**Background**

A supplier of drive systems to machine builders needs a self-cooled servo motor that drives machine axes directly. Its customers mount the motor in many positions and run it from cabinet drives that they already use. About 3,000 are needed a year. It is a middle-priced product: cost matters, but after torque in the space allowed.

**Goals**

- Torque: 30 Nm continuous at standstill, 68 Nm briefly for acceleration.
- Speed: 3,000 rpm, with 6 kW available there.
- Even turning at low speed, and a rotor angle that is known within the turn at switch-on.
- Bearing life of 10,000 h at 3,000 rpm, with 1,026 N across the middle of the shaft end and 205 N along it.
- Cables that can leave forwards, backwards or to either side.
- A position sensor that can be changed without taking out the shaft.

**Constraints**

- Mounting: spigot and bolt circle of IEC 60072 flange FF165, with a 130 mm j6 spigot 3.5 mm high and four 11 mm holes on a 165 mm circle. The bolts are tightened from behind with a socket.
- Shaft end: 24 mm j6 by 50 mm, 8 by 7 mm parallel key, M8 centre hole.
- Space, with the cable outlets in any position: 160 mm wide, 125 mm above the shaft's axis and 420 mm behind the mounting face.
- Mass: at most 25 kg, so that one fitter can lift it.
- Supply: a drive on 400 V mains with a 560 V link, giving 20 A continuously and 55 A at peak. The customers' cables end in M23 power and signal plugs.
- Environment: factory air up to 40 °C, dust and splashing water, IP54. No fan and no cooling liquid.

**Design reasoning**

### What the ratings ask for

6 kW at 3,000 rpm is 19 Nm, so standstill at 30 Nm is the harder thermal case. The side load acts 25 mm in front of the mounting face. With the bearings' middles 18 and 276.5 mm behind that face, the front one carries 1,026 × 301.5 / 258.5 = 1,200 N.

### How much stack fits

A rotor of 66 mm over the magnets and a 168 mm stack give 30.2 Nm at a shear of 26.3 kPa in the air gap (T = π/2 × D² × L × shear). The main choices follow from this size.

| Choice | Taken | Rejected, and why |
|---|---|---|
| Stack length | 168 mm | 110 mm gives 20 Nm at the same shear, and 165 mm gives 29.7 Nm, 1% short. 220 mm adds about 4.4 kg, which makes 26 kg, and a connector turned backwards reaches 430 mm. |
| Winding | 12 tooth coils, 8 poles | Coils spanning a whole pole cross about 35 mm at each end instead of 24, and their heads overlap. That copper makes heat but no torque. |
| Body section | Cross with cut-away corners | A full square covers the mounting bolts. A plain round tube has half the cooling outline. |
| Position sensor | Two-pole resolver | An optical encoder puts electronics beside a bearing at about 100 °C. |

### Turns that suit the drive

Each phase has four coils in series, and each coil has 24 turns of two 1.12 mm wires. The estimate is 17 A at 30.2 Nm and 46 A at peak. The voltage induced between phases at 3,000 rpm is then (30.2/17) × 314/√3 = 322 V, against 560/√2 = 396 V from the drive. Under load the winding's inductance needs part of the difference; how much must be calculated before release. With 20 turns the motor needs 20.4 A, over the drive's limit. With 30 turns the voltage reaches 403 V, more than the drive gives.

Phase resistance is 96 turns × 0.406 m × 0.0175 / 1.97 mm² = 0.346 ohm when cold. Standstill loss is 3 × 17² × 0.346 = 300 W cold, or about 420 W at 120 °C.

### Getting the heat out past the bolts

The housing's outline is about 0.84 m long, against 0.41 m for a round tube. Ten grooves on each side do much of that, and top and bottom stay flat. Over 277 mm, at 12 W/m²K and 70 K, the housing sheds about 195 W. The rest must leave through the end parts and the flange into the machine, so the standstill rating depends on a metal mounting.

Around each bolt axis at least 16 mm stays clear; a socket for M10 needs about 12 mm.

The stack is shrunk into the housing with 0.2 mm of interference. The cold wall carries about 70,000 × 0.2/122 = 115 MPa, or 149 MPa with the largest stack. Its thinnest parts have still to be worked out against the yield of about 170 MPa. Aluminium grows more than steel, so 0.09 mm is left with the housing at 110 °C and the stack at 120 °C. A pin clocks the stack.

### Turning evenly

Eight poles over twelve teeth cog 24 times a turn, or every 15 degrees. The rotor has six packs of sheets, one for each row of magnets. The rear three are turned over, which shifts them by 7.5 degrees, half a cogging step, so the two halves oppose each other.

The magnets are bonded and wrapped in 0.3 mm of glass tape. At 3,000 rpm each 15.8 g magnet pulls outward with only about 48 N. The running gap is 0.7 mm.

### Bearings and shaft

The front 6206 locates the shaft. The rear 6205 floats, because the aluminium outgrows the steel by 258 × 11×10⁻⁶ × 90 = 0.26 mm. A wave washer loads it with 300 N cold and about 250 N once the body has grown, still more than the 205 N thrust. With the drive end up, the rotor's weight of 55 N can add to that thrust, and the rotor may then shift by the bearing's play. To hold it, the washer must give about 320 N cold; the life below then falls to about 11,400 h.

At worst, with the drive end down, the front bearing carries 250 + 205 + 55 = 510 N along the shaft when warm, and 560 N cold. With factors for normal clearance, the warm load is P = 0.56 × 1,200 + 1.76 × 510 = 1,570 N. With a rating of 20.3 kN, that gives about 12,000 h.

At the drive keyway, 68 Nm and the side load give about 52 MPa combined, before notch effects. Even tripled for the notch it is 156 MPa, under the 240 MPa or so that C45 bears in reversed bending.

### Sensor, leads and outlets

Resolver, plugs and sockets share a chamber behind the rear bearing. Phase leads pass its wall through a lined crescent opening. Earth passes no plug inside the motor: it ends in a lug on a bare face of the rear housing.

Two angled M23 receptacles stand at the rear of the top, each 16 mm from its centre line. Upright sockets with straight plugs would pass the height limit. Turned sideways, the receptacles reach 60 mm from the middle, inside the 71 mm half width.

### Pieces and how they are made

| Piece | Material | Process | What it asks of the shape |
|---|---|---|---|
| Housing | Aluminium 6063-T6 | Extruded, sawn, bored | One section throughout. A casting with 1 degree of draft would taper 4.8 mm, more than the 1.8 mm fins. |
| Front shield | Aluminium A356 | Gravity die cast, machined | 2 degrees of draft, stock on the seats |
| Rear housing, lid | Aluminium A380 | Die cast | Draft, thin walls; seats machined on the rear housing |
| Stator and rotor sheets | Electrical steel M400-50A | Stamped, bonded into packs | 0.5 mm strip |
| Winding formers | PPS-GF40 | Injection moulded | Even walls, flat back |
| Liners, separators | PPSU | Die cut; liners then folded hot | Flat blanks, straight folds |
| Slot wedges | PPSU | Strip, sawn | One section |
| Shaft | Steel C45 | Turned, milled, ground | Steps that fall from one collar to both ends |
| Balance rings, resolver spacer | Brass C360 | Turned | Plain rings |
| Lid gasket | Silicone sponge | Die cut | Flat band |
| Labels | PET | Die cut | Flat film |

An iron housing would add about 5.4 kg and bring the motor to 27 kg. Bearings, resolver, magnets, receptacles, plugs and screws are bought.

### Assembly and service

1. Stack, insulate, wind and impregnate the stator, then shrink the housing over it at 170 °C.
2. Build the rotor, balance it and add the front shield with its bearing.
3. Wire the rear housing on the bench and screw it on.
4. Slide in the rotor, guided at both ends by a mandrel and a centre, so that the magnets cannot snap to the stator.
5. Fit the resolver, turn it to zero, clamp it and close the lid.

To change the resolver, the fitter takes off the lid, pulls the plugs and removes one nut and three clamps. The new one must be set to zero.

### Check against the brief

| Target | Verdict |
|---|---|
| 30 Nm continuous | To be tested on a metal mounting; estimated at 29.7 × 168/165 = 30.2 Nm |
| 68 Nm peak | To be tested; estimated at 46 A |
| 3,000 rpm, 6 kW | To be tested; 11 A against 17 A at standstill |
| Even turning | To be tested |
| Angle known at switch-on | Met, two-pole resolver |
| Bearing life 10,000 h | Met by calculation for fatigue, 12,000 h; the grease's life at about 100 °C is to be tested |
| Drive limits | 17 and 46 A by estimate, against 20 and 55 A; to be tested |
| Flange and shaft end | Met: 130 j6 × 3.5 mm spigot, four 11 mm holes on 165 mm; 24 j6 × 50 mm shaft end, 8 × 7 mm key, M8 |
| Width 160, height 125, length 420 mm | Met: 142, 111.5 and 378 mm with a connector turned back |
| Mass 25 kg | Met, 21.6 kg |
| Cable directions | Met for each outlet, but the two can touch, so not every pair of directions is free |
| Sensor change | Met |
| IP54 | To be tested once a lip seal is added |
| Cost at 3,000 a year | Not costed, nor are the dies and moulds |

The weak spot for IP54 is the shaft's passage, which has only the bearing's metal shields and no lip seal. One of 30 × 52 × 7 mm must go into the hub's bore, in front of the circlip. With the smallest stack only 0.04 mm of the hot stator fit remains, before the housing bore's own tolerance. An H7 bore would take all of it, so the stack's tolerance must be narrowed. The temperature sensor is laid on the winding by hand, with nothing to locate it; the rear former needs a seat for it.

design.py (build123d, millimetres) builds the pieces and their assembly, and ends with product, the parts list, where each made piece names the folder of its shop programs. Its other words: bodies: what moves as one, the first standing still; joins: how the copies of a body hold; joints: a tree, each at 0 in the pose drawn; after: joints that move first; holds_by: the pair that keeps a setting, or hand, or load; flexible: thin and springy; cables: drawn only; order: each copy with the way it comes from, and how far; show: about six seconds of the product at work; stands: false if it is held, hung or bolted down; mounted: what a wall, door or bench holds; part_of: the larger machine; carries: the load of its use; yearly: how many are made in a year; spec: the ratings, loads, sizes and flows of such a product; drives: what moves each axis; tools: tool points with their payload; tolerances: datums, sizes and fits that matter, by piece. Part 1 of 2:

FILE: design.py
"""Self-cooled eight-pole servo motor: 142 flange, 168 stack, resolver, no brake.

Pieces on the shaft's axis are built with z along it, from the flange face toward the rear, and y up.
"""
import functools
import math

from build123d import *


# Frame
WIDTH = 142
AXIS_HEIGHT = WIDTH / 2
LENGTH = 358
SEAM = 290  # housing to rear housing
TIE = (-35.5, 63.5)  # the upper of the four screws at each end
DOWEL = (0, -67)
DOWEL_D, DOWEL_L, DOWEL_DEPTH, DOWEL_HOLE, DOWEL_SLIP, DOWEL_SLIP_HOLE = 3, 10, 6, 8, 3.1, 5
REGISTER_D, REGISTER_PLAY, SHIELD_SPIGOT = 123, 0.08, 10
SEAL_D, SEAL_CORD, SEAL_GROOVE, SEAL_LAND = 120, 2, 2.65, 3.5
SEAL_LEAD_IN, SEAL_LEAD_ANGLE = 2.5, 20
LEAD_IN = 0.5
CLEAR = {3: 3.4, 4: 4.5, 6: 6.6}
PITCH = {3: 0.5, 4: 0.7, 6: 1, 8: 1.25}
TAP_DRILL = {3: 2.5, 4: 3.3, 6: 5, 8: 6.8}
DRILL_POINT = 140

# Front shield: IEC 60072 flange FF165
FLANGE_T, FLANGE_CORNER = 13, 13
BOLT_CIRCLE, BOLT_HOLE = 165, 11
SPIGOT_D, SPIGOT_H, SPIGOT_CHAMFER = 130, 3.5, 1
DISH_MOUTH, DISH_FLOOR_D, DISH_DEPTH = 121.5, 117, 6.5
HUB_D, HUB_FACE, HUB_BORE, HUB_DRAFT = 76, 1, 52, 8
LUG_D, LUG_CIRCLE, LUG_ANGLE = 12.5, 77, 15
RIB_W, RIB_FACE, ROOT_FILLET = 14.5, 2, 1.6
NOTCH_W, NOTCH_DEPTH = 14, 6.5
WEB_BACK, BOSS_D, BOSS_END, RING_BORE, BACK_RIB = 12.5, 77, 33, 111, 6
FRONT_STOCK, FRONT_DRAFT = 1.2, 2

# Housing
HOUSING_W, ARM_W, TUBE_D = 141, 83, 129.5
FIN_GROOVE, FIN_PITCH, FIN_GROOVES, MIDDLE_RIB, FIN_EDGE = 3.8, 5.6, 5, 4, 0.4
LINE_W, LINE_DEPTH = 1.8, 1.8  # the narrow grooves in line with the screws
FLUTE_PITCH, FLUTE_DEPTH, FLUTES, FLUTE_START = 1.5, 0.3, 12, 51.5
EXTRUDED_BORE, FRONT_BORE, STATOR_SEAT, STATOR_LEAD_IN, REGISTER_DEPTH = 119, 120, 122, 2, 11
RUN_OUT_D, RUN_OUT_W = 122.1, 4  # for the hone, at the stator's shoulder
SEAL_MOUTH = REGISTER_D + 2 * SEAL_LEAD_IN * math.tan(math.radians(SEAL_LEAD_ANGLE))
TIE_THREAD, TIE_DRILL = 18, 22

# Rear housing
REAR_ARM_W, COVE_R, REAR_CORNER = 84, 12, 1.5
REAR_NOTCH_R, REAR_NOTCH_DEPTH = 7.5, 10
REAR_STOCK, OUTER_DRAFT, CORE_DRAFT, CAST_FILLET = 0.6, 0.7, 1.25, 1.2
PARTING = SEAM - REAR_STOCK
CHAMBER_D, CHAMBER_ARM_W, CHAMBER_W, CHAMBER_FLOOR = 117.4, 46, 130.6, 293.5
POCKET, POCKET_END = [(28.5, 56.5), (39, 49.5), (39, 68), (28.5, 68)], (344.5, 346.5)
REAR_HUB_D, REAR_HUB_END, REAR_RING_BORE, SHOULDER_BORE, REAR_RIB = 61, 267, 113, 46, 3.5
CRESCENT_R, CRESCENT_W, CRESCENT_SPAN, GROMMET_T = 45, 17, 64, 1
CLAMP_CIRCLE, CLAMP_ANGLE, POST_D = 62, 30, 9
EARTH, EARTH_POST, EARTH_SPOT_D, LUG_T, LUG_L, LUG_BARREL = (-44, 0), 306, 12, 0.8, 13, 4
EARTH_FACE = EARTH_POST - REAR_STOCK
M4_THREAD, M4_DRILL, M3_THREAD, M3_DRILL = 9, 11, 5, 5.8
DECK_RIB_D, DECK_RIB_Y = 6, 66
LID_T, LID_POCKET, LID_PLAY, LEDGE, LID_EAR_R, LID_SCREW, COUNTERSINK = 4, 1.5, 0.6, 3.3, 6.3, (33, 60.5), 9
GASKET_T, GASKET_PLAY, LID_STOP, LID_STOP_D = 2, 0.3, 1.35, 9
LID_SEAT = LENGTH - LID_T - LID_STOP

# Stator
STACK, STACK_START, SHEET, PUNCH_CORNER = 168, 58, 0.5, 0.25
STACK_END, SHEETS = STACK_START + STACK, round(STACK / SHEET)
SEAT_END = STACK_END + 1  # behind it the bore is relieved, so that the stack can't seize on its way in
STATOR_FIT = 0.2  # shrink fit: 0.09 of it is left with the housing at 110 C and the stack at 120 C
STATOR_D, STATOR_BORE, SLOTS, TOOTH_W = STATOR_SEAT + STATOR_FIT, 68, 12, 9.5
SLOT_MOUTH, TIP_END, SHOE_END, SLOT_BOTTOM, SLOT_CORNER = 3, 35.2, 36.6, 55, 1
HALF_SLOT = 180 / SLOTS
STACK_NOTCH_W, STACK_NOTCH_ROOT, STATOR_PIN_TIP, STATOR_PIN_AT = 3.2, 59.6, 59.9, STACK_END - 5
STATOR_PIN_HOLE = 2.98  # open to the outside, so it is reamed under size and keeps its pin when the housing is hot
PEGS, PEG_CIRCLE, PEG_D, PEG_L = 3, 114, 2.9, 3
PEG_SLOT_W, PEG_SLOT_L = 3, 3.8  # radial: the flanks centre and clock a former, and the length takes up the scatter of its shrinkage
SLOT_PLAY, LINING, FOLD_R, CUFF, WEDGE_FACE, COIL_IN, COIL_BUILD = 0.1, 0.25, 0.3, 5, 35.9, 37.5, 7
LANE = 2.6  # stays free between the two coils of a slot, for a winding needle 2.2 thick
SEPARATOR_T, SEPARATOR_OUT, SEPARATOR_PROUD, SEPARATOR_NOSE = 2, 54.5, 4, 2
FORMER_T, FORMER_D, FORMER_BORE, FORMER_WALL, COLLAR_D, COLLAR_H, LIP_R = 2.5, 118, 69, 1.8, 116, 12, 35.7
FORMER_FILLET, SADDLE_H, SADDLE_R, LACE_GROOVE = 0.6, 9, 3.5, (2.6, 1)
LINED, LINER_L = SLOT_PLAY + LINING, STACK + 2 * CUFF
HEAD = STACK_END + SADDLE_H + COIL_BUILD  # the rear winding head's end
COIL_L = 2 * (HEAD - STACK_START) - STACK
LINK_D, LINK_RISE, TAIL_ANGLE, SPLICE_D, SPLICE_L = 2, 7.5, 5, 4.5, 12
PHASES = {"U": (60, 41), "V": (90, 45), "W": (120, 49)}  # first tooth and the links' radius
STAR = (0, 45)
SENSOR_TOOTH, SENSOR_R, SENSOR_SIZE = 150, 45, (10, 4, 2)

# Rotor
POLES, ROWS, SKEW = 8, 6, 7.5  # a pack of sheets for each row of magnets; the rear half is turned by SKEW
TAB_W, TAB_TIP, CORE_GROOVE_W, CORE_GROOVE_ROOT = 6, 16.4, 6.1, 16.2
CORE_BORE, CORE_FLAT, CORE_D, CORE_HOLE, CORE_HOLE_CIRCLE = 36, 28.5, 62.6, 6, 46.5
MAGNET_W, MAGNET_T, MAGNET_EDGE, MAGNET_GAP, BAND_T = 21, 4.5, 1.7, 0.1, 0.3
BALANCE_D, BALANCE_T = 63, 4

# Bearings (bore, outside, width, ball) and circlips (groove's diameter, groove's width, thickness)
FRONT_BEARING, FRONT_SEAT = (30, 62, 16, 9.5), 10  # 6206
REAR_BEARING, REAR_SEAT = (25, 52, 15, 7.9), 269  # 6205
BALLS = 9
FRONT_SEAT_END, REAR_SEAT_END = FRONT_SEAT + FRONT_BEARING[2], REAR_SEAT + REAR_BEARING[2]
SHAFT_CLIP, BORE_CLIP, CLIP_ANGLE = (28.6, 1.6, 1.5), (65, 2.15, 2), 75  # DIN 471 30 and DIN 472 62
CLIP_FLANK = FRONT_SEAT_END + BORE_CLIP[2]  # the groove is placed by its loaded flank, so the clip leaves the bearing no end float
CREEP_CORD, CREEP_GROOVE_W, CREEP_GROOVE_DEPTH, FRONT_CREEP, REAR_CREEP = 1.5, 2, 1.2, 21, 276.5  # O-rings round the outer rings
WAVE_GAP, WAVE_T, WAVE_BORE, WAVES, WAVE_SLIT = 2, 0.7, 44, 4, 2

# Resolver, size 21
RESOLVER_SEAT, RESOLVER_D, RESOLVER_L, RESOLVER_START = 52.4, 52.37, 26, 292
RESOLVER_BORE, RESOLVER_ROTOR_D, RESOLVER_GAP, SPACER_D = 17, 30, 0.4, 31
CLEAT_D, CLEAT_T, CLEAT_HEEL, HEEL_START = 14, 3, 0.5, 2.8
RESOLVER_KEY_W, RESOLVER_KEY_L, RESOLVER_KEYWAY_DEPTH, RESOLVER_KEY_AT = 3, 12, 1.8, 303  # DIN 6885 A
LOCK_T, WEDGE_LOCK_T, NUT_H = 0.8, 3.4, 14.8
RESOLVER_END = RESOLVER_START + RESOLVER_L
CLAMP_FACE = RESOLVER_END - CLEAT_HEEL  # the resolver stands proud, so that the cleats press on it

# Shaft: DIN 748 end 24 j6 x 50, DIN 6885 A key, DIN 332 DS M8 centre hole
END_D, END_L, SHAFT_CHAMFER = 24, 50, 1
KEY_W, KEY_H, KEY_L, KEYWAY_DEPTH, KEY_ANGLE = 8, 7, 40, 4, 30
CENTRE_THREAD, CENTRE_DRILL, CENTRE_BORE, CENTRE_BORE_DEPTH, CENTRE_MOUTH = 19, 25, 8.4, 6, 12
BEARING_FIT, CORE_FIT, SLIP_FIT, KEY_FIT = 0.01, 0.06, 0.02, 0.03
SHAFT_COLLAR_D, NECK_D, RELIEF_W, RELIEF_DEPTH = 39, 32, 2, 0.25
NUT_D, NUT_PITCH, NUT_CHAMFER, NUT_RELIEF_D, NUT_RELIEF_W, SHAFT_TAIL = 16, 1.5, 1.2, 13.7, 3, 339
CORE_START, CORE_END = STACK_START - BALANCE_T, STACK_END + BALANCE_T + SHAFT_CHAMFER
CORE_GROOVE_START = CORE_START + LEAD_IN
JOURNAL_END, RESOLVER_SEAT_END = REAR_SEAT_END - 0.5, RESOLVER_END - 1

# Connectors: M23 x 1 angled receptacles on 26 flanges
FEEDBACK_AT, POWER_AT = (16, 306), (-16, 334)  # across and along the deck
BASE_W, BASE_T, BASE_H, BASE_SCREW_CIRCLE = 26, 6, 12.5, 28
PORT_D, PORT_DEPTH = 17, 13
MOUTH_H, ELBOW_TOP, REACH, SHELL_D, SHELL_START = 27, 40.5, 44, 23, 27
BARREL_D, BARREL_END, ELBOW_BACK, ELBOW_NECK = 26, 22, 11.5, 22
PORT_SEAL, SEAL_RECESS, SWIVEL_D, SNAP_WIRE, SNAP_H = (19, 1.5), 1.15, 20, 0.8, 9.5
BUSH_BORE, BUSH_L, SHELL_TAIL_D, SHELL_TAIL, SHELL_FIT = 15, 8, 22, 4, 0.04
SHELL_BORE, INSERT_D, INSERT_FACE, CONTACT_START, CONTACT_TIP = 20.2, 19, 34, 23, 42.5
POWER_PINS = {"PE": (0, 0), "U": (3, 5.3), "V": (6, 0), "W": (3, -5.3)}
AUX_PINS = {"A": (-3, -5.5), "B": (-5.8, -2), "C": (-5.8, 2), "D": (-3, 5.5)}
SIGNAL_RINGS = ((6, 9), (2.3, 3))  # radius and count of the 12 signal contacts
SWIVEL = 300
HOOD_SCREW_D, HOOD_LATCH, HOOD_LATCH_AT = 5, (3, 2.5, 7), -6

# Plugs and sockets in the feedback chamber: angle and radius of the plug, pitch of its poles, thickness
PLUGS = {"Winding": (220, 47.5, 5, 9), "Resolver": (0, 50, 2.5, 5)}
PLUG_POLES, PLUG_GRIP, PLUG_NOSE, PLUG_PLAY, BARB, WIRE_ENTRY = 6, 12, 9, 0.1, 0.5, 2
SOCKET_H, SOCKET_WALL, TERMINAL_H, EAR_W, EAR_T = 18, 1, 11, 7, 3

# Labels: middle across and along the top, then sizes
LABEL_T, LABEL_CORNER, NAMEPLATE_CORNER = 0.15, 0.8, 1.5
NAMEPLATE_AT, NAMEPLATE = (0, 102), (50, 80)
NOTICE_AT, NOTICE = (5, 22.5), (15, 16)
WARNING_AT, WARNING_SIDE = (0, 206), 25


def polar(radius, angle):
    return radius * math.cos(math.radians(angle)), radius * math.sin(math.radians(angle))


def turned(point, angle):
    c, s = polar(1, angle)
    return point[0] * c - point[1] * s, point[0] * s + point[1] * c


def pinwheel(point):
    return [turned(point, 90 * k) for k in range(4)]


def mirrored(half):
    """A closed outline from its half above the x axis."""
    return half + [(p[0], -p[1], *p[2:]) for p in reversed(half)]


BOLTS = pinwheel(polar(BOLT_CIRCLE / 2, 45))
CLAMP_ANGLES = [CLAMP_ANGLE + 120 * k for k in range(3)]
CLAMPS = [polar(CLAMP_CIRCLE / 2, angle) for angle in CLAMP_ANGLES]
BASE_SCREWS = pinwheel(polar(BASE_SCREW_CIRCLE / 2, 45))
SIGNAL_PINS = [polar(radius, 90 + 360 * k / count) for radius, count in SIGNAL_RINGS for k in range(count)]


def corner(before, point, after):
    """Start, middle and end of the arc that rounds a corner (x, y, radius)."""
    at = Vector(*point[:2])
    a, b = ((Vector(*p[:2]) - at).normalized() for p in (before, after))
    half, radius = math.radians(a.get_angle(b) / 2), point[2]
    return [at + a * (radius / math.tan(half)), at + (a + b).normalized() * (radius / math.sin(half) - radius), at + b * (radius / math.tan(half))]


def outline(points, plane=Plane.XY):
    """A polygon; a third number rounds that corner."""
    runs = [corner(points[k - 1], p, points[(k + 1) % len(points)]) if len(p) > 2 else [Vector(*p)] for k, p in enumerate(points)]
    edges = []
    for k, run in enumerate(runs):
        if (run[0] - runs[k - 1][-1]).length > 1e-6:
            edges.append(Edge.make_line(runs[k - 1][-1], run[0]))
        if len(run) > 1:
            edges.append(Edge.make_three_point_arc(*run))
    face = Face(Wire(edges))
    return plane * (face if face.normal_at().Z > 0 else -face)


def section(points):
    """Half a section (radius, z) of something round."""
    return outline(points, Plane.XZ)


def band(inner, outer, z0, z1):
    """The section of a plain ring between two diameters."""
    return section([(inner / 2, z0), (outer / 2, z0), (outer / 2, z1), (inner / 2, z1)])


def rounded(width, height, radius):
    with BuildSketch() as sketch:
        RectangleRounded(width, height, radius)
    return sketch.face()


def drafted(face, z0, z1, angle, end_radius=0.0):
    """The face at z0, narrowing toward z1 by the draft angle."""
    with BuildPart() as prism:
        extrude(face, abs(z1 - z0), taper=angle)
        if end_radius:
            fillet(prism.faces().sort_by(Axis.Z)[-1].edges(), end_radius)
    return Pos(0, 0, z0) * (prism.part if z1 > z0 else prism.part.mirror(Plane.XY))


def point_length(diameter, angle=DRILL_POINT):
    return diameter / 2 / math.tan(math.radians(angle / 2))


def blind_hole(diameter, depth, thread=None, thread_depth=0):
    """A drilled hole along +z with its point, tapped if a thread is given."""
    mouth = [(thread / 2, 0), (thread / 2, thread_depth), (diameter / 2, thread_depth)] if thread else [(diameter / 2, 0)]
    with BuildPart() as hole:
        revolve(section([(0, 0), *mouth, (diameter / 2, depth), (0, depth + point_length(diameter))]))
    return hole.part


def tapped(thread, thread_depth, depth):
    return blind_hole(TAP_DRILL[thread], depth, thread, thread_depth)


def facing_front(x, y, z):
    return Location((x, y, z), (180, 0, 0))


def spigot(face, way):
    """Radius and z along a shield's spigot, from its shoulder over the O-ring groove to its end."""
    r, root = (REGISTER_D - REGISTER_PLAY) / 2, SEAL_D / 2
    run = [(r, 0), (r, SEAL_LAND), (root, SEAL_LAND), (root, SEAL_LAND + SEAL_GROOVE), (r, SEAL_LAND + SEAL_GROOVE),
           (r, SHIELD_SPIGOT - LEAD_IN), (r - LEAD_IN, SHIELD_SPIGOT)]
    return [(radius, face + way * z) for radius, z in run]


def creep_groove(bearing, middle):
    """The section of the groove in a bearing's seat, whose O-ring keeps the outer ring from creeping when the aluminium is hot."""
    return band(0, bearing[1] + 2 * CREEP_GROOVE_DEPTH, middle - CREEP_GROOVE_W / 2, middle + CREEP_GROOVE_W / 2)


# ---------------------------------------------------------------- front shield

def dish_rise(width, top):
    """Half the section of what stands in the dish: drafted, and blended into the floor."""
    foot = width / 2
    return [(foot - (DISH_DEPTH - top) * math.tan(math.radians(HUB_DRAFT)), top), (foot, DISH_DEPTH, ROOT_FILLET),
            (foot + 2 * ROOT_FILLET, DISH_DEPTH), (foot + 2 * ROOT_FILLET, DISH_DEPTH + 1)]


@functools.cache
def front_casting():
    face, back, lean = -FRONT_STOCK, FLANGE_T + FRONT_STOCK, math.tan(math.radians(FRONT_DRAFT))
    ring_top, ring_end, boss_end, shoulder = face - SPIGOT_H, back + SHIELD_SPIGOT, BOSS_END + FRONT_STOCK, FRONT_SEAT + FRONT_STOCK
    spigot_r, register_r, boss_r, ring_r = SPIGOT_D / 2 + FRONT_STOCK, REGISTER_D / 2 + FRONT_STOCK, BOSS_D / 2, RING_BORE / 2
    bore_r, seat_r = HUB_BORE / 2 - FRONT_STOCK, FRONT_BEARING[1] / 2 - FRONT_STOCK
    with BuildPart() as casting:
        add(drafted(rounded(WIDTH, WIDTH, FLANGE_CORNER), back, face, FRONT_DRAFT))
        revolve(section([(0, ring_top), (spigot_r - lean * SPIGOT_H, ring_top), (spigot_r, face), (0, face)]))
        # the dish, with its three ribs and the hub
        revolve(section([(0, ring_top), (DISH_MOUTH / 2, ring_top), (DISH_FLOOR_D / 2, DISH_DEPTH, ROOT_FILLET), (0, DISH_DEPTH)]), mode=Mode.SUBTRACT)
        revolve(section([(0, HUB_FACE), *dish_rise(HUB_D, HUB_FACE), (0, DISH_DEPTH + 1)]))
        flank = dish_rise(RIB_W, RIB_FACE)
        for angle in (LUG_ANGLE + 120 * k for k in range(3)):
            across = Plane((*polar(HUB_BORE / 2, angle), 0), x_dir=(*polar(1, angle + 90), 0), z_dir=(*polar(1, angle), 0))
            extrude(outline(flank + [(-p[0], *p[1:]) for p in reversed(flank)], across), (DISH_MOUTH - HUB_BORE) / 2)
        with PolarLocations(LUG_CIRCLE / 2, 3, LUG_ANGLE):
            add(drafted(rounded(LUG_D + 1, LUG_D, LUG_D / 2 - 0.5), RIB_FACE + 1, HUB_FACE, HUB_DRAFT))
        # register ring and bearing boss, with a ribbed trough between them
        revolve(section([(0, back - 1), (register_r + 2 * ROOT_FILLET, back - 1), (register_r + 2 * ROOT_FILLET, back), (register_r, back, ROOT_FILLET),
                         (register_r - lean * SHIELD_SPIGOT, ring_end), (boss_r, ring_end), (boss_r - lean * (boss_end - ring_end), boss_end), (0, boss_end)]))
        slope = lean * (ring_end - WEB_BACK)
        revolve(section([(boss_r, ring_end), (boss_r + slope, WEB_BACK, 3), (ring_r - slope, WEB_BACK, 3), (ring_r, ring_end)]), mode=Mode.SUBTRACT)
        with PolarLocations((boss_r + ring_r) / 2, 6, LUG_ANGLE):
            add(drafted(rounded(ring_r - boss_r + 6, BACK_RIB, 1), WEB_BACK, ring_end - 4, FRONT_DRAFT))
        revolve(section([(0, HUB_FACE), (bore_r, HUB_FACE), (bore_r - lean * (shoulder - HUB_FACE), shoulder),
                         (seat_r - lean * (boss_end - shoulder), shoulder, ROOT_FILLET), (seat_r, boss_end), (0, boss_end)]), mode=Mode.SUBTRACT)
    return casting.part


def screw_notch():
    """The U round the upper screw, open to the edge."""
    with BuildSketch() as sketch:
        with Locations((TIE[0], TIE[1] + NOTCH_W / 2)):
            SlotCenterToCenter(NOTCH_W, NOTCH_W, rotation=90)
    return sketch.face()


def make_front_shield():
    far, spigot_r, seat_r, bore_r = WIDTH, SPIGOT_D / 2, FRONT_BEARING[1] / 2, HUB_BORE / 2
    groove_r, groove_start, boss_end = BORE_CLIP[0] / 2, CLIP_FLANK - BORE_CLIP[1], BOSS_END + FRONT_STOCK
    with BuildPart() as shield:
        add(front_casting())
        # flange face and spigot
        revolve(section([(0, -FLANGE_T), (far, -FLANGE_T), (far, 0), (spigot_r, 0), (spigot_r, SPIGOT_CHAMFER - SPIGOT_H),
                         (spigot_r - SPIGOT_CHAMFER, -SPIGOT_H), (0, -SPIGOT_H)]), mode=Mode.SUBTRACT)
        # back face and register with its O-ring groove
        inner = RING_BORE / 2 - 2
        revolve(section([(far, FLANGE_T), *spigot(FLANGE_T, 1), (inner, FLANGE_T + SHIELD_SPIGOT), (inner, boss_end), (far, boss_end)]), mode=Mode.SUBTRACT)
        # hub bore, bearing seat and circlip groove
        revolve(section([(0, 0), (bore_r, 0), (bore_r, FRONT_SEAT), (seat_r, FRONT_SEAT), (seat_r, groove_start), (groove_r, groove_start),
                         (groove_r, CLIP_FLANK), (seat_r, CLIP_FLANK), (seat_r, BOSS_END - LEAD_IN), (seat_r + LEAD_IN, BOSS_END),
                         (BOSS_D / 2 + 1, BOSS_END), (BOSS_D / 2 + 1, boss_end), (0, boss_end)]), mode=Mode.SUBTRACT)
        revolve(creep_groove(FRONT_BEARING, FRONT_CREEP), mode=Mode.SUBTRACT)
        for k in range(4):
            extrude(screw_notch().rotate(Axis.Z, 90 * k), NOTCH_DEPTH, mode=Mode.SUBTRACT)
        with Locations(*[facing_front(x, y, 0) for x, y in BOLTS]):
            CounterSinkHole(BOLT_HOLE / 2, BOLT_HOLE / 2 + LEAD_IN, counter_sink_angle=90)
        with Locations(*pinwheel(TIE)):
            Hole(CLEAR[6] / 2)
        with Locations(facing_front(*DOWEL, FLANGE_T)):
            add(blind_hole(DOWEL_SLIP, DOWEL_SLIP_HOLE), mode=Mode.SUBTRACT)
    return shield.part


# ---------------------------------------------------------------- housing

def housing_outline():
    """The extrusion's corners, anticlockwise; a third number is a radius."""
    reach, arm, tube = HOUSING_W / 2, ARM_W / 2, TUBE_D / 2
    line = [(reach, -TIE[0] - LINE_W / 2), (reach - LINE_DEPTH, -TIE[0] - LINE_W / 2, 0.6),
            (reach - LINE_DEPTH, -TIE[0] + LINE_W / 2, 0.6), (reach, -TIE[0] + LINE_W / 2)]
    fins = []
    for k in range(FIN_GROOVES):
        low = MIDDLE_RIB / 2 + k * FIN_PITCH
        root = math.sqrt(tube ** 2 - low ** 2) + 0.2
        fins += [(reach, low, FIN_EDGE), (root, low, 1.5), (root, low + FIN_GROOVE, 1.5), (reach, low + FIN_GROOVE, FIN_EDGE)]
    wall = [(reach, arm, 0.6)]
    for k in reversed(range(FLUTES)):
        x = FLUTE_START + k * FLUTE_PITCH
        wall += [(x + FLUTE_PITCH - 0.4, arm), (x + FLUTE_PITCH / 2 - 0.2, arm - FLUTE_DEPTH), (x, arm)]
    wall += [(arm + 5, arm)]
    swap = lambda points: [(p[1], p[0], *p[2:]) for p in reversed(points)]
    quarter = fins + line + wall + swap(line + wall)
    return mirrored(quarter + [(-p[0], *p[1:]) for p in reversed(quarter)])


@functools.cache
def housing_section():
    with BuildSketch() as sketch:
        add(outline(housing_outline()))
        Circle(TUBE_D / 2)  # the round tube shows between the arms
        Circle(EXTRUDED_BORE / 2, mode=Mode.SUBTRACT)
    return sketch.face()


def make_housing():
    mouth_r, register_r, seat_r, bore_r, run_out_r = (d / 2 for d in (SEAL_MOUTH, REGISTER_D, STATOR_SEAT, FRONT_BORE, RUN_OUT_D))
    front, seat_start = FLANGE_T + REGISTER_DEPTH, STACK_START + RUN_OUT_W
    with BuildPart() as housing:
        extrude(Pos(0, 0, FLANGE_T) * housing_section(), SEAM - FLANGE_T)
        # a register with the O-ring's lead-in at each end, and the stator's seat down to its shoulder
        revolve(section([(0, FLANGE_T), (mouth_r, FLANGE_T), (register_r, FLANGE_T + SEAL_LEAD_IN), (register_r, front), (bore_r, front), (bore_r, STACK_START),
                         (run_out_r, STACK_START), (run_out_r, seat_start), (seat_r, seat_start), (seat_r, SEAT_END), (register_r, SEAT_END + STATOR_LEAD_IN),
                         (register_r, SEAM - SEAL_LEAD_IN), (mouth_r, SEAM), (0, SEAM)]), mode=Mode.SUBTRACT)
        with Locations(Location((0, -STATOR_SEAT / 2, STATOR_PIN_AT), (90, 0, 0))):  # for the pin that clocks the stack
            Cylinder(STATOR_PIN_HOLE / 2, HOUSING_W - EXTRUDED_BORE, mode=Mode.SUBTRACT)
        with Locations(*[(x, y, FLANGE_T) for x, y in pinwheel(TIE)], *[facing_front(x, y, SEAM) for x, y in pinwheel(TIE)]):
            add(tapped(6, TIE_THREAD, TIE_DRILL), mode=Mode.SUBTRACT)
        with Locations((*DOWEL, FLANGE_T), facing_front(*DOWEL, SEAM)):
            add(blind_hole(DOWEL_D, DOWEL_HOLE), mode=Mode.SUBTRACT)
    return housing.part


# ---------------------------------------------------------------- rear housing and lid

def rear_outline():
    """The cross at the parting, with stock on the connector deck."""
    reach, arm = WIDTH / 2, REAR_ARM_W / 2
    deck = reach + REAR_STOCK / 2 + (LENGTH - PARTING) * math.tan(math.radians(OUTER_DRAFT))
    cove = [(reach, arm, REAR_CORNER), (arm, arm, COVE_R), (arm, reach, REAR_CORNER)]
    points = [(*turned(p, 90 * k), p[2]) for k in range(4) for p in cove]
    return outline([(x, deck if y > reach - 1 else y, radius) for x, y, radius in points])


def chamber_outline(grow=0.0, ears=False):
    """The feedback chamber's mouth; grown and with ears, the outline of the lid and its seat."""
    with BuildSketch() as sketch:
        Circle(CHAMBER_D / 2 + grow)
        for angle in (0, 90):
            RectangleRounded(CHAMBER_W + 2 * grow, CHAMBER_ARM_W + 2 * grow, 3 + grow, rotation=angle)
        if ears:
            ear_r = LID_EAR_R + grow - LEDGE
            with Locations(*pinwheel((LID_SCREW[0] - ear_r, LID_SCREW[1] - ear_r))):
                RectangleRounded(4 * ear_r, 4 * ear_r, ear_r)
        elif not grow:
            fillet([v for v in sketch.vertices() if abs(math.hypot(v.X, v.Y) - CHAMBER_D / 2) < 0.01], 5)
    return sketch.face()


def crescent(grow=0.0):
    with BuildSketch() as sketch:
        SlotArc(CenterArc((0, 0), CRESCENT_R, 90 - CRESCENT_SPAN / 2, CRESCENT_SPAN), CRESCENT_W + 2 * grow)
    return sketch.face()


def post(diameter, z0, z1, blend=CAST_FILLET):
    """A drafted round boss or core, of that diameter at z1, blended into the wall at z0."""
    foot, sunk = diameter / 2 + abs(z1 - z0) * math.tan(math.radians(CORE_DRAFT)), z0 - math.copysign(0.5, z1 - z0)
    root = [(0, sunk), (foot + 2 * blend, sunk), (foot + 2 * blend, z0), (foot, z0, blend)] if blend else [(0, z0), (foot, z0)]
    with BuildPart() as boss:
        revolve(section([*root, (diameter / 2, z1), (0, z1)]))
    return boss.part


@functools.cache
def rear_casting():
    lean, notch_floor = math.tan(math.radians(CORE_DRAFT)), LENGTH - REAR_NOTCH_DEPTH
    ring_end, hub_end, boss_end = PARTING - SHIELD_SPIGOT, REAR_HUB_END - REAR_STOCK, CLAMP_FACE + REAR_STOCK
    register_r, ring_r, hub_r = REGISTER_D / 2 + REAR_STOCK, REAR_RING_BORE / 2, REAR_HUB_D / 2
    seat_r, neck_r, resolver_r = (d / 2 - REAR_STOCK for d in (REAR_BEARING[1], SHOULDER_BORE, RESOLVER_SEAT))
    seat_floor, resolver_floor = REAR_SEAT_END + WAVE_GAP - REAR_STOCK, RESOLVER_START + REAR_STOCK
    notch = outline([(TIE[0] + REAR_NOTCH_R, TIE[1] - REAR_NOTCH_R, REAR_NOTCH_R), (TIE[0] + REAR_NOTCH_R, WIDTH),
                     (-WIDTH / 2, WIDTH), (-WIDTH / 2, TIE[1] - REAR_NOTCH_R)])
    with BuildPart() as casting:
        add(drafted(rear_outline(), PARTING, LENGTH, OUTER_DRAFT))
        with PolarLocations(0, 4):
            add(drafted(notch, LENGTH, notch_floor, 2 * CORE_DRAFT, CAST_FILLET / 2), mode=Mode.SUBTRACT)
        # feedback chamber and lid seat
        add(drafted(chamber_outline(LEDGE, ears=True), LENGTH, LID_SEAT, 2 * CORE_DRAFT), mode=Mode.SUBTRACT)
        add(drafted(chamber_outline(), LID_SEAT, CHAMBER_FLOOR, CORE_DRAFT, CAST_FILLET), mode=Mode.SUBTRACT)
        # resolver boss with its clamp posts, and the earth post
        add(post(REAR_HUB_D - 2, CHAMBER_FLOOR, boss_end))
        with Locations(*CLAMPS):
            add(post(POST_D, CHAMBER_FLOOR, boss_end))
        with Locations(EARTH):
            add(post(POST_D, CHAMBER_FLOOR, EARTH_POST))
        # two ribs under the deck keep the inner connector screws blind
        with Locations(*[(x - math.copysign(BASE_SCREWS[0][0], x), DECK_RIB_Y) for x, _ in (FEEDBACK_AT, POWER_AT)]):
            add(post(DECK_RIB_D, CHAMBER_FLOOR, LID_SEAT, blend=0))
        # register ring, bearing hub and the ribs between them
        slope = lean * SHIELD_SPIGOT
        revolve(section([(ring_r - 2 * slope, PARTING), (ring_r, ring_end), (register_r - slope, ring_end), (register_r, PARTING)]))
        add(post(REAR_HUB_D, PARTING, hub_end))
        with PolarLocations((hub_r + ring_r) / 2, 5, 150, 300):
            add(drafted(rounded(ring_r - hub_r + 4, REAR_RIB, 1), PARTING, ring_end + 2, CORE_DRAFT))
        # cores: through the hub, for the leads, in the eight corners and for the four screws
        revolve(section([(0, hub_end), (seat_r + 0.2, hub_end), (seat_r - 0.3, seat_floor, CAST_FILLET), (neck_r + 0.2, seat_floor), (neck_r, PARTING),
                         (neck_r + 0.2, resolver_floor), (resolver_r - 0.4, resolver_floor, CAST_FILLET), (resolver_r + 0.2, boss_end), (0, boss_end)]), mode=Mode.SUBTRACT)
        add(drafted(crescent(), CHAMBER_FLOOR, PARTING, 3 * CORE_DRAFT), mode=Mode.SUBTRACT)
        for side, end in zip((-1, 1), POCKET_END):
            with PolarLocations(0, 4):
                add(drafted(outline([(side * x, y, 2.2) for x, y in POCKET[::side]]), PARTING, end, CORE_DRAFT, CAST_FILLET / 2), mode=Mode.SUBTRACT)
        with Locations(*pinwheel(TIE)):
            add(post(CLEAR[6], PARTING, notch_floor, blend=0), mode=Mode.SUBTRACT)
    return casting.part


def on_deck(x, z):
    """A place on the connector deck, with z pointing into it."""
    return Location((x, WIDTH / 2, z), (90, 0, 0))


def make_rear_housing():
    far, seat_r, neck_r, resolver_r = WIDTH, (REAR_BEARING[1] + SLIP_FIT) / 2, SHOULDER_BORE / 2, RESOLVER_SEAT / 2
    hub_end, seat_floor, inner = REAR_HUB_END - REAR_STOCK, REAR_SEAT_END + WAVE_GAP, REAR_RING_BORE / 2 - 2
    posts_r = (CLAMP_CIRCLE + POST_D) / 2 + 1
    with BuildPart() as housing:
        add(rear_casting())
        # joint face and register with its O-ring groove
        revolve(section([(far, SEAM), *spigot(SEAM, -1), (inner, SEAM - SHIELD_SPIGOT), (inner, hub_end), (far, hub_end)]), mode=Mode.SUBTRACT)
        # bearing seat, shoulder and resolver seat
        revolve(section([(0, hub_end), (posts_r, hub_end), (posts_r, REAR_HUB_END), (seat_r + LEAD_IN, REAR_HUB_END), (seat_r, REAR_HUB_END + LEAD_IN),
                         (seat_r, seat_floor), (neck_r, seat_floor), (neck_r, RESOLVER_START), (resolver_r, RESOLVER_START),
                         (resolver_r, CLAMP_FACE - LEAD_IN), (resolver_r + LEAD_IN, CLAMP_FACE), (posts_r, CLAMP_FACE),
                         (posts_r, CLAMP_FACE + 1), (0, CLAMP_FACE + 1)]), mode=Mode.SUBTRACT)
        revolve(creep_groove(REAR_BEARING, REAR_CREEP), mode=Mode.SUBTRACT)
        # the earth post's spot face, which stays bare, and the sockets' tapped holes through the floor
        with Locations((*EARTH, EARTH_FACE)):
            Cylinder(EARTH_SPOT_D / 2, 2 * REAR_STOCK, align=(Align.CENTER, Align.CENTER, Align.MIN), mode=Mode.SUBTRACT)
        with Locations(*[(x, y, CHAMBER_FLOOR) for x, y in socket_screws()]):
            Hole(3 / 2, CHAMBER_FLOOR - PARTING)
        # connector deck, with a port and four tapped holes for each connector
        with Locations((0, WIDTH / 2, LENGTH)):
            Box(WIDTH, 5, LENGTH, align=(Align.CENTER, Align.MIN, Align.CENTER), mode=Mode.SUBTRACT)
        for x, z in (FEEDBACK_AT, POWER_AT):
            with Locations(on_deck(x, z)):
                Cylinder(PORT_D / 2, 2 * PORT_DEPTH, mode=Mode.SUBTRACT)
            with Locations(*[on_deck(x + dx, z + dz) for dx, dz in BASE_SCREWS]):
                add(tapped(3, M3_THREAD, M3_DRILL), mode=Mode.SUBTRACT)
        with Locations(*[facing_front(*p) for p in rear_m4_holes()]):
            add(tapped(4, M4_THREAD, M4_DRILL), mode=Mode.SUBTRACT)
        with Locations((*DOWEL, SEAM)):
            add(blind_hole(DOWEL_SLIP, DOWEL_SLIP_HOLE), mode=Mode.SUBTRACT)
    return housing.part


def rear_m4_holes():
    """The mouths of the tapped holes for lid, resolver clamps and earth lug."""
    return [(x, y, LID_SEAT) for x, y in pinwheel(LID_SCREW)] + [(x, y, CLAMP_FACE) for x, y in CLAMPS] + [(*EARTH, EARTH_FACE)]


def socket_ears(name):
    """The two screw holes of a socket, from the middle of its plug."""
    return [(-SOCKET_WALL, side * (PLUG_POLES * PLUGS[name][2] + EAR_W) / 2) for side in (-1, 1)]


def socket_screws():
    return [turned((radius + x, y), angle) for name, (angle, radius, *_) in PLUGS.items() for x, y in socket_ears(name)]


@functools.cache
def lid_casting():
    with BuildPart() as lid:
        add(drafted(chamber_outline(LEDGE - LID_PLAY, ears=True), 0, LID_T, 2))
        with BuildSketch() as pockets:  # four fields between a cross of ribs
            Circle(CHAMBER_D / 2 - 3)
            for angle in (0, 90):
                Rectangle(WIDTH, REAR_RIB, rotation=angle, mode=Mode.SUBTRACT)
            fillet(pockets.vertices(), 3)
        for field in pockets.faces():
            add(drafted(field, 0, LID_POCKET, 10), mode=Mode.SUBTRACT)
        with Locations(*pinwheel(LID_SCREW)):  # the screws clamp through these stops, which set the gasket's squeeze
            add(post(LID_STOP_D, 0, -LID_STOP, blend=0.5))
    return lid.part


def make_lid():
    with BuildPart() as lid:
        add(lid_casting())
        with Locations(*[(x, y, LID_T) for x, y in pinwheel(LID_SCREW)]):
            CounterSinkHole(CLEAR[4] / 2, COUNTERSINK / 2, counter_sink_angle=90)
    return lid.part


def make_lid_gasket():  # an unbroken band inside the screws
    with BuildPart() as gasket:
        extrude(chamber_outline(LEDGE - GASKET_PLAY), GASKET_T)
        extrude(chamber_outline(-0.5), GASKET_T, mode=Mode.SUBTRACT)
    return gasket.part


def make_lead_grommet():  # lines the crescent
    with BuildPart() as grommet:
        extrude(Pos(0, 0, PARTING) * crescent(-0.3), CHAMBER_FLOOR - PARTING)
        for z in (PARTING - GROMMET_T, CHAMBER_FLOOR):
            extrude(Pos(0, 0, z) * crescent(GROMMET_T), GROMMET_T)
        extrude(Pos(0, 0, PARTING) * crescent(-0.3 - GROMMET_T), SHIELD_SPIGOT, both=True, mode=Mode.SUBTRACT)
    return grommet.part


# ---------------------------------------------------------------- stator

def slot_half_width(radial, inset=0.0):
    """From a slot's middle to the side of the tooth, at that distance along the slot."""
    return radial * math.tan(math.radians(HALF_SLOT)) - (TOOTH_W / 2 + inset) / math.cos(math.radians(HALF_SLOT))


def slot_wall(inset=0.0, mouth=SLOT_MOUTH / 2):
    """One side of a slot along +x, moved in by inset: from y = mouth under the shoe, and along the tooth to the floor."""
    corners = [Vector(TIP_END, SLOT_MOUTH / 2), *[Vector(x, slot_half_width(x)) for x in (SHOE_END, SLOT_BOTTOM)]]
    under_shoe, flank = (Axis(a + (b - a).normalized().cross(Vector(0, 0, inset)), b - a) for a, b in zip(corners, corners[1:]))
    tip, shoe, floor = under_shoe.intersect(Axis((0, mouth), (1, 0))), under_shoe.intersect(flank), SLOT_BOTTOM - inset
    return [(tip.X, tip.Y), (shoe.X, shoe.Y), (floor, slot_half_width(floor, inset), SLOT_CORNER - inset)]


def slot_outline(inset=0.0):
    """A slot along +x, open to the bore."""
    mouth = SLOT_MOUTH / 2 - inset
    return mirrored([(STATOR_BORE / 2 - 2, mouth), *slot_wall(inset, mouth)])


PEG_ANGLES = [360 / PEGS * k for k in range(PEGS)]
PEG_PLACES = [polar(PEG_CIRCLE / 2, angle) for angle in PEG_ANGLES]


def make_stator_lamination():
    with BuildPart() as sheet:
        with BuildSketch():
            Circle(STATOR_D / 2)
            Circle(STATOR_BORE / 2, mode=Mode.SUBTRACT)
            with PolarLocations(0, SLOTS, HALF_SLOT):
                add(outline(slot_outline()), mode=Mode.SUBTRACT)
            with PolarLocations(PEG_CIRCLE / 2, PEGS):  # for the stacking pins, and then the formers' pegs
                SlotOverall(PEG_SLOT_L, PEG_SLOT_W, mode=Mode.SUBTRACT)
            with Locations((0, -STACK_NOTCH_ROOT)):  # runs on the housing's pin
                RectangleRounded(STACK_NOTCH_W, STACK_NOTCH_W, PUNCH_CORNER, align=(Align.CENTER, Align.MAX), mode=Mode.SUBTRACT)
        extrude(amount=SHEET)
    return sheet.part


@functools.cache
def make_winding_former():
    top, lean = FORMER_T + COLLAR_H, math.tan(math.radians(1))
    outer, inner = COLLAR_D / 2, COLLAR_D / 2 - FORMER_WALL - lean * COLLAR_H
    foot, length = TOOTH_W / 2 - 2 * SLOT_PLAY, inner - LIP_R
    flank = [(foot, FORMER_T), (foot - lean * (SADDLE_H - FORMER_T), SADDLE_H, SADDLE_R)]
    with BuildPart() as former:
        revolve(band(FORMER_BORE, FORMER_D, 0, FORMER_T))
        # a collar outside the winding head
        revolve(section([(inner - 1, FORMER_T), (inner, FORMER_T, FORMER_FILLET), (inner + lean * COLLAR_H, top), (outer - lean * COLLAR_H, top),
                         (outer, FORMER_T, FORMER_FILLET), (FORMER_D / 2, FORMER_T), (FORMER_D / 2, 0), (inner - 1, 0)]))
        with BuildSketch():
            with PolarLocations(0, SLOTS, HALF_SLOT):
                add(outline(slot_outline(-SLOT_PLAY)))
        extrude(amount=top, mode=Mode.SUBTRACT)
        # on each tooth a hollow saddle, which leads the liners in and carries the wire over their ends, and a lip inside the head
        with BuildPart(mode=Mode.PRIVATE) as saddle:
            extrude(outline(flank + [(-p[0], *p[1:]) for p in reversed(flank)], Plane.YZ.offset(LIP_R)), length + FORMER_WALL / 2)
            with Locations((LIP_R, 0, SADDLE_H)):
                Box(FORMER_D, LACE_GROOVE[0], 2 * LACE_GROOVE[1], mode=Mode.SUBTRACT)
            with Locations((LIP_R, 0)):
                add(drafted(rounded(FORMER_WALL, 2 * foot + SLOT_PLAY, FORMER_FILLET), FORMER_T, top, 1))
        with PolarLocations(0, SLOTS):
            add(saddle.part)
        with PolarLocations(LIP_R + (length + FORMER_WALL / 2) / 2, SLOTS):
            add(drafted(rounded(length - 2 * FORMER_WALL, 2 * (foot - FORMER_WALL), 1.5), 0, SADDLE_H - LACE_GROOVE[1] - FORMER_WALL, 2, 1), mode=Mode.SUBTRACT)
        with Locations(*[(x, y, 0) for x, y in PEG_PLACES]):
            add(drafted(Face(Wire.make_circle(PEG_D / 2)), 0, -PEG_L, 1, FORMER_FILLET))
    return former.part


def liner_face(inset):
    """One face of the folded film that lines the slot's floor and sides, and turns in under both shoes as far as the mouth."""
    lean = Vector(SHOE_END - TIP_END, slot_half_width(SHOE_END) - SLOT_MOUTH / 2).normalized().X
    tip, shoe, floor = slot_wall(inset, SLOT_MOUTH / 2 + (LINED - inset) * lean)
    return mirrored([tip, (*shoe, FOLD_R + LINED - inset), floor])


def make_slot_liner():
    with BuildPart() as liner:
        extrude(outline(liner_face(SLOT_PLAY) + liner_face(LINED)[::-1]), LINER_L, dir=(0, 0, 1))
    return liner.part


def wedge_outline():
    """It lies inside the liner's turned-in edges, and laps them by 3 on each side."""
    tip, shoe = slot_wall(LINED + SLOT_PLAY / 2)[:2]
    nose = tip[1] + (shoe[1] - tip[1]) * (WEDGE_FACE - tip[0]) / (shoe[0] - tip[0])
    return mirrored([(WEDGE_FACE, nose), shoe, (COIL_IN, shoe[1])])


def make_slot_wedge():
    with BuildPart() as wedge:
        extrude(outline(wedge_outline()), LINER_L)
    return wedge.part


def separator_outline():
    """From the wedge to the liner's floor, and past both winding heads; its corners are cut off to lead it in."""
    x, y = (SEPARATOR_OUT - COIL_IN) / 2, COIL_L / 2 + SEPARATOR_PROUD
    return mirrored([(x, y - SEPARATOR_NOSE), (x - SEPARATOR_NOSE, y), (SEPARATOR_NOSE - x, y), (-x, y - SEPARATOR_NOSE)])


def make_phase_separator():  # fills the needle's lane
    with BuildPart() as strip:
        extrude(outline(separator_outline()), SEPARATOR_T)
    return strip.part


def coil_room():
    """What one coil may fill, round the tooth on +x: each slot from the liner to the lane, and from the wedge to the floor."""
    _, shoe, floor = slot_wall(LINED)
    end = (floor[0], LANE / 2)
    on_flank, _, on_floor = corner(shoe, floor, end)
    side = [(COIL_IN, slot_half_width(COIL_IN, LINED)), (COIL_IN, LANE / 2), end, (on_floor.X, on_floor.Y), (on_flank.X, on_flank.Y)]
    return mirrored([turned((x, -y), HALF_SLOT) for x, y in side])


COIL_INSIDE, COIL_OUTSIDE = coil_room()[0][0], coil_room()[4][0]


def make_coil():  # two wires of 24 turns, needle wound one after the other and drawn as one body
    window = TOOTH_W + 2 * LINED
    with BuildPart() as coil:
        with BuildSketch(Plane.YZ):
            RectangleRounded(window + 2 * (COIL_BUILD + 2), COIL_L, COIL_BUILD)
            RectangleRounded(window, STACK + 2 * SADDLE_H, SADDLE_H - CUFF, mode=Mode.SUBTRACT)
        extrude(amount=STATOR_D / 2)
        extrude(outline(coil_room()), COIL_L, both=True, mode=Mode.INTERSECT)
    return coil.part


def make_lacing():  # a tape round one coil's head and the links that pass it
    low, high = -COIL_BUILD - 0.4, LINK_RISE + LINK_D
    with BuildPart() as lacing:
        with BuildSketch(Plane.XZ):
            with Locations(((COIL_INSIDE + COIL_OUTSIDE) / 2, (low + high) / 2)):
                RectangleRounded(COIL_OUTSIDE - COIL_INSIDE + 0.8, high - low + 0.8, 0.8)
                RectangleRounded(COIL_OUTSIDE - COIL_INSIDE, high - low, 0.4, mode=Mode.SUBTRACT)
        extrude(amount=1, both=True)
    return lacing.part


def make_splice():
    with BuildPart() as splice:
        revolve(section([(0, 0), (SPLICE_D / 2, 0), (SPLICE_D / 2, SPLICE_L, 0.6), (0, SPLICE_L)]))
    return splice.part


def make_sensor():
    with BuildPart() as sensor:
        extrude(rounded(*SENSOR_SIZE[:2], 0.5), SENSOR_SIZE[2])
    return sensor.part


# ---------------------------------------------------------------- rotor

def relief(diameter, shoulder, way):
    """Radius and z, in order of rising z, of the undercut beside a shoulder; way: the side on which it lies."""
    r, root, edge = diameter / 2, diameter / 2 - RELIEF_DEPTH, shoulder + way * RELIEF_W
    return [(root, shoulder), (root, edge), (r, edge)][::way]


# Three keyways in line: the floor's radius, middle, length and width. The core's runs out at the rear, for the sheets' tabs.
KEYWAYS = {"drive": (END_D / 2 - KEYWAY_DEPTH, -END_L / 2, KEY_L, KEY_W - KEY_FIT),  # P9
           "core": (CORE_GROOVE_ROOT, (CORE_GROOVE_START + CORE_END + TAB_W) / 2, CORE_END + TAB_W - CORE_GROOVE_START, CORE_GROOVE_W),
           "resolver": (RESOLVER_BORE / 2 - RESOLVER_KEYWAY_DEPTH, RESOLVER_KEY_AT, RESOLVER_KEY_L, RESOLVER_KEY_W - KEY_FIT)}  # P9


def on_keyway(floor, middle):
    return Plane((0, floor, middle), x_dir=(0, 0, 1), z_dir=(0, 1, 0))

def make_shaft():
    c, end_r, collar_r, core_r, neck_r = SHAFT_CHAMFER, END_D / 2, SHAFT_COLLAR_D / 2, (CORE_BORE + CORE_FIT) / 2, NECK_D / 2
    front_r, rear_r, resolver_r = (FRONT_BEARING[0] + BEARING_FIT) / 2, (REAR_BEARING[0] + BEARING_FIT) / 2, (RESOLVER_BORE - SLIP_FIT) / 2
    clip_r, clip_start, thread_start = SHAFT_CLIP[0] / 2, FRONT_SEAT - SHAFT_CLIP[1], RESOLVER_SEAT_END + NUT_RELIEF_W
    profile = [(0, -END_L), (end_r - c, -END_L), (end_r, c - END_L), *relief(END_D, 0, -1), (front_r - c, 0), (front_r, c),
               (front_r, clip_start), (clip_r, clip_start), (clip_r, FRONT_SEAT), (front_r, FRONT_SEAT),
               *relief(2 * front_r, FRONT_SEAT_END, -1), (collar_r - LEAD_IN, FRONT_SEAT_END), (collar_r, FRONT_SEAT_END + LEAD_IN),
               (collar_r, CORE_START), (core_r, CORE_START), (core_r, CORE_END - c), (core_r - LEAD_IN, CORE_END), (neck_r, CORE_END),
               (neck_r, REAR_SEAT), *relief(2 * rear_r, REAR_SEAT, 1), (rear_r, JOURNAL_END - c), (rear_r - LEAD_IN, JOURNAL_END),
               *relief(2 * resolver_r, JOURNAL_END, 1), (resolver_r, RESOLVER_SEAT_END - c), (resolver_r - LEAD_IN, RESOLVER_SEAT_END),
               (NUT_RELIEF_D / 2, RESOLVER_SEAT_END), (NUT_RELIEF_D / 2, thread_start), (NUT_D / 2, thread_start),
               (NUT_D / 2, SHAFT_TAIL - NUT_CHAMFER), (NUT_D / 2 - NUT_CHAMFER, SHAFT_TAIL), (0, SHAFT_TAIL)]
    with BuildPart() as shaft:
        revolve(section(profile))
        # a tapped 60 degree centre at each end; the tail's takes the mandrel that guides the rotor in
        for z, way in ((-END_L, 1), (SHAFT_TAIL, -1)):
            with Locations((0, 0, z) if way > 0 else facing_front(0, 0, z)):
                add(tapped(8, CENTRE_THREAD, CENTRE_DRILL), mode=Mode.SUBTRACT)
                add(blind_hole(CENTRE_BORE, CENTRE_BORE_DEPTH), mode=Mode.SUBTRACT)
            revolve(section([(0, z), (CENTRE_MOUTH / 2, z), (0, z + way * point_length(CENTRE_MOUTH, 60))]), mode=Mode.SUBTRACT)
        for floor, middle, length, width in KEYWAYS.values():
            with BuildSketch(on_keyway(floor, middle)):
                SlotOverall(length, width)
            extrude(amount=KEY_H, mode=Mode.SUBTRACT)
    return shaft.part


def make_key(length=KEY_L, width=KEY_W, height=KEY_H):
    with BuildPart() as key:
        with BuildSketch():
            SlotOverall(length, width)
        extrude(amount=height)
        chamfer(key.faces().filter_by(Plane.XY).edges(), 0.3)
    return key.part


def make_rotor_lamination():
    with BuildPart() as sheet:
        with BuildSketch():
            Circle(CORE_D / 2)
            Circle(CORE_BORE / 2, mode=Mode.SUBTRACT)
            with Locations((TAB_TIP, 0)):  # the tab stands half the skew off a pole, so that a pack turned over has the whole skew
                RectangleRounded(CORE_BORE / 2 + 1 - TAB_TIP, TAB_W, PUNCH_CORNER, align=(Align.MIN, Align.CENTER))
            with PolarLocations(CORE_FLAT + MAGNET_T / 2, POLES, SKEW / 2):  # a bed for each magnet, with ribs between them
                Rectangle(MAGNET_T, MAGNET_W + 2 * MAGNET_GAP, mode=Mode.SUBTRACT)
            with PolarLocations(CORE_HOLE_CIRCLE / 2, POLES, SKEW / 2):
                Circle(CORE_HOLE / 2, mode=Mode.SUBTRACT)
        extrude(amount=SHEET)
    return sheet.part


def make_magnet():
    with BuildPart() as magnet:
        with BuildSketch():
            with BuildLine():
                edge, half = CORE_FLAT + MAGNET_EDGE, MAGNET_W / 2
                Polyline((edge, half), (CORE_FLAT, half), (CORE_FLAT, -half), (edge, -half))
                ThreePointArc((edge, -half), (CORE_FLAT + MAGNET_T, 0), (edge, half))
            make_face()
        extrude(amount=STACK / ROWS - MAGNET_GAP, dir=(0, 0, 1))
    return magnet.part


def ring(inner, outer, length, edge=0.0):
    """A plain ring on z = 0, with its four edges chamfered."""
    with BuildPart() as part:
        revolve(band(inner, outer, 0, length))
        if edge:
            chamfer(part.edges().filter_by(GeomType.CIRCLE), edge)
    return part.part


def make_rotor_band():
    return ring(2 * (CORE_FLAT + MAGNET_T), 2 * (CORE_FLAT + MAGNET_T + BAND_T), STACK)


def make_balance_ring():
    return ring(CORE_BORE, BALANCE_D, BALANCE_T, LEAD_IN)


def make_resolver_spacer():
    return ring(RESOLVER_BORE, SPACER_D, RESOLVER_START - REAR_SEAT_END, LEAD_IN)


# ---------------------------------------------------------------- bearings, resolver and small bought parts

def make_inner_ring(bearing):
    """With its row of balls."""
    bore, outside, width, ball = bearing
    pitch = (bore + outside) / 2
    with BuildPart() as inner:
        add(ring(bore, pitch - 0.62 * ball, width, 0.4))
        with Locations((0, 0, width / 2)):
            with PolarLocations(pitch / 2, BALLS):
                Sphere(ball / 2)
    return inner.part


def make_outer_ring(bearing):
    """With its raceway, and its two shields a little below the faces."""
    bore, outside, width, ball = bearing
    pitch = (bore + outside) / 2
    with BuildPart() as outer:
        add(ring(pitch + 0.62 * ball, outside, width, 0.4))
        for z in (0.5, width - 1):
            revolve(band(pitch - 0.62 * ball + 0.6, outside - 2, z, z + 0.5))
        with Locations((0, 0, width / 2)):
            Torus(pitch / 2, ball / 2 + 0.03, mode=Mode.SUBTRACT)
    return outer.part


def make_shaft_circlip():
    groove, _, thickness = SHAFT_CLIP
    eyes = [polar(groove / 2 + 2.7, angle) for angle in (-12, 12)]
    with BuildPart() as clip:
        with BuildSketch():
            with Locations((-0.8, 0)):
                Circle(groove / 2 + 2.7)
            with Locations(*eyes):
                Circle(2.9)
                Circle(1, mode=Mode.SUBTRACT)
            Circle(groove / 2, mode=Mode.SUBTRACT)
            Rectangle(groove, 2, align=(Align.MIN, Align.CENTER), mode=Mode.SUBTRACT)
        extrude(amount=thickness)
    return clip.part


def make_bore_circlip():
    groove, _, thickness = BORE_CLIP
    eyes = [polar(groove / 2 - 4.3, angle) for angle in (-15, 15)]
    with BuildPart() as clip:
        with BuildSketch():
            Circle(groove / 2)
            with Locations((1.2, 0)):
                Circle(groove / 2 - 4.3, mode=Mode.SUBTRACT)
            Rectangle(groove, 10, align=(Align.MIN, Align.CENTER), mode=Mode.SUBTRACT)
            with Locations(*eyes):
                Circle(3)
                Circle(1.25, mode=Mode.SUBTRACT)
        extrude(amount=thickness)
    return clip.part


def make_wave_washer():  # slit, so that it clings in its seat; drawn 0.15 into each face that it presses on
    height = WAVE_GAP + 0.3 - WAVE_T
    turns = [360 * k / (8 * WAVES) for k in range(8 * WAVES)]
    rims = [Edge.make_spline([(*polar(d / 2, a), z - 0.15 + height * (1 + polar(1, WAVES * a)[0]) / 2) for a in turns], periodic=True, parameters=[*turns, 360])
            for d, z in ((WAVE_BORE, 0), (REAR_BEARING[1], 0), (REAR_BEARING[1], WAVE_T), (WAVE_BORE, WAVE_T))]
    with BuildPart() as washer:
        add(Solid(Shell([Face.make_surface_from_curves(rims[k], rims[k - 1]) for k in range(4)])).fix())
        Box(REAR_BEARING[1], WAVE_SLIT, 4 * WAVE_GAP, align=(Align.MIN, Align.CENTER, Align.CENTER), mode=Mode.SUBTRACT)
    return washer.part


def make_resolver_stator():
    bore = RESOLVER_ROTOR_D + 2 * RESOLVER_GAP
    with BuildPart() as stator:
        add(ring(bore, RESOLVER_D, RESOLVER_L, 0.3))
        for z in (0, RESOLVER_L - 2):  # the potted winding heads lie below the case's rim
            revolve(band(bore, SHOULDER_BORE, z, z + 2), mode=Mode.SUBTRACT)
    return stator.part


def make_resolver_rotor():
    with BuildPart() as rotor:
        add(ring(RESOLVER_BORE, RESOLVER_ROTOR_D, RESOLVER_L, 0.3))
        revolve(band(RESOLVER_ROTOR_D - 4, RESOLVER_ROTOR_D, RESOLVER_L / 2, RESOLVER_L / 2 + 3), mode=Mode.SUBTRACT)
        Box(RESOLVER_KEY_W + SLIP_FIT, KEYWAYS["resolver"][0] + RESOLVER_KEY_W + 0.2, RESOLVER_L, align=(Align.CENTER, Align.MIN, Align.MIN), mode=Mode.SUBTRACT)
    return rotor.part


def make_o_ring(bore, cord):
    with BuildPart() as seal:
        Torus((bore + cord) / 2, cord / 2)
    return seal.part


def hexagon(across_flats):
    with BuildSketch() as sketch:
        RegularPolygon(across_flats / 2, 6, major_radius=False)
    return sketch.face()


def shank(d, length):
    """Radius and z of a screw's shank, from its tip up."""
    tip = min(0.12 * d, 0.6)
    return [(0, -length), (d / 2 - tip, -length), (d / 2, tip - length)]


def make_cap_screw(d, length):  # ISO 4762
    head, key = {4: (7, 3), 6: (10, 5)}[d]
    with BuildPart() as screw:
        revolve(section([*shank(d, length), (d / 2, 0), (head / 2, 0), (head / 2, 0.9 * d), (0.45 * head, d), (0, d)]))
        extrude(Pos(0, 0, d) * hexagon(key), -0.55 * d, mode=Mode.SUBTRACT)
    return screw.part


def make_lid_screw():  # ISO 10642 M4 x 12
    with BuildPart() as screw:
        revolve(section([*shank(4, 12), (2, -2.5), (COUNTERSINK / 2, 0), (0, 0)]))
        extrude(hexagon(2.5), -1.8, mode=Mode.SUBTRACT)
    return screw.part


def make_connector_screw(length):  # ISO 7045 M3
    with BuildPart() as screw:
        revolve(section([*shank(3, length), (1.5, 0), (2.8, 0), (2.8, 2.4, 1.3), (0, 2.4)]))
        with Locations((0, 0, 2.4)):
            for angle in (0, 90):
                Box(3, 0.7, 2.8, rotation=(0, 0, angle), mode=Mode.SUBTRACT)
    return screw.part


def make_resolver_nut():  # ISO 4032 M16 x 1.5
    with BuildPart() as nut:
        revolve(section([(NUT_D / 2, 0), (12, 0), (13.9, 1.5), (13.9, NUT_H - 1.5), (12, NUT_H), (NUT_D / 2, NUT_H)]))
        extrude(hexagon(24), NUT_H, mode=Mode.INTERSECT)
    return nut.part


def make_cleat():  # its heel, toward +x, stands on the post and its nose on the resolver's rim
    with BuildPart() as cleat:
        add(ring(4.3, CLEAT_D, CLEAT_HEEL + CLEAT_T))
        with Locations((HEEL_START, 0, 0)):
            Box(CLEAT_D, CLEAT_D, CLEAT_HEEL, align=(Align.MAX, Align.CENTER, Align.MIN), mode=Mode.SUBTRACT)
    return cleat.part


def make_dowel():  # ISO 2338
    with BuildPart() as dowel:
        Cylinder(DOWEL_D / 2, DOWEL_L, align=(Align.CENTER, Align.CENTER, Align.MIN))
        chamfer(dowel.edges().filter_by(GeomType.CIRCLE), 0.3)
    return dowel.part
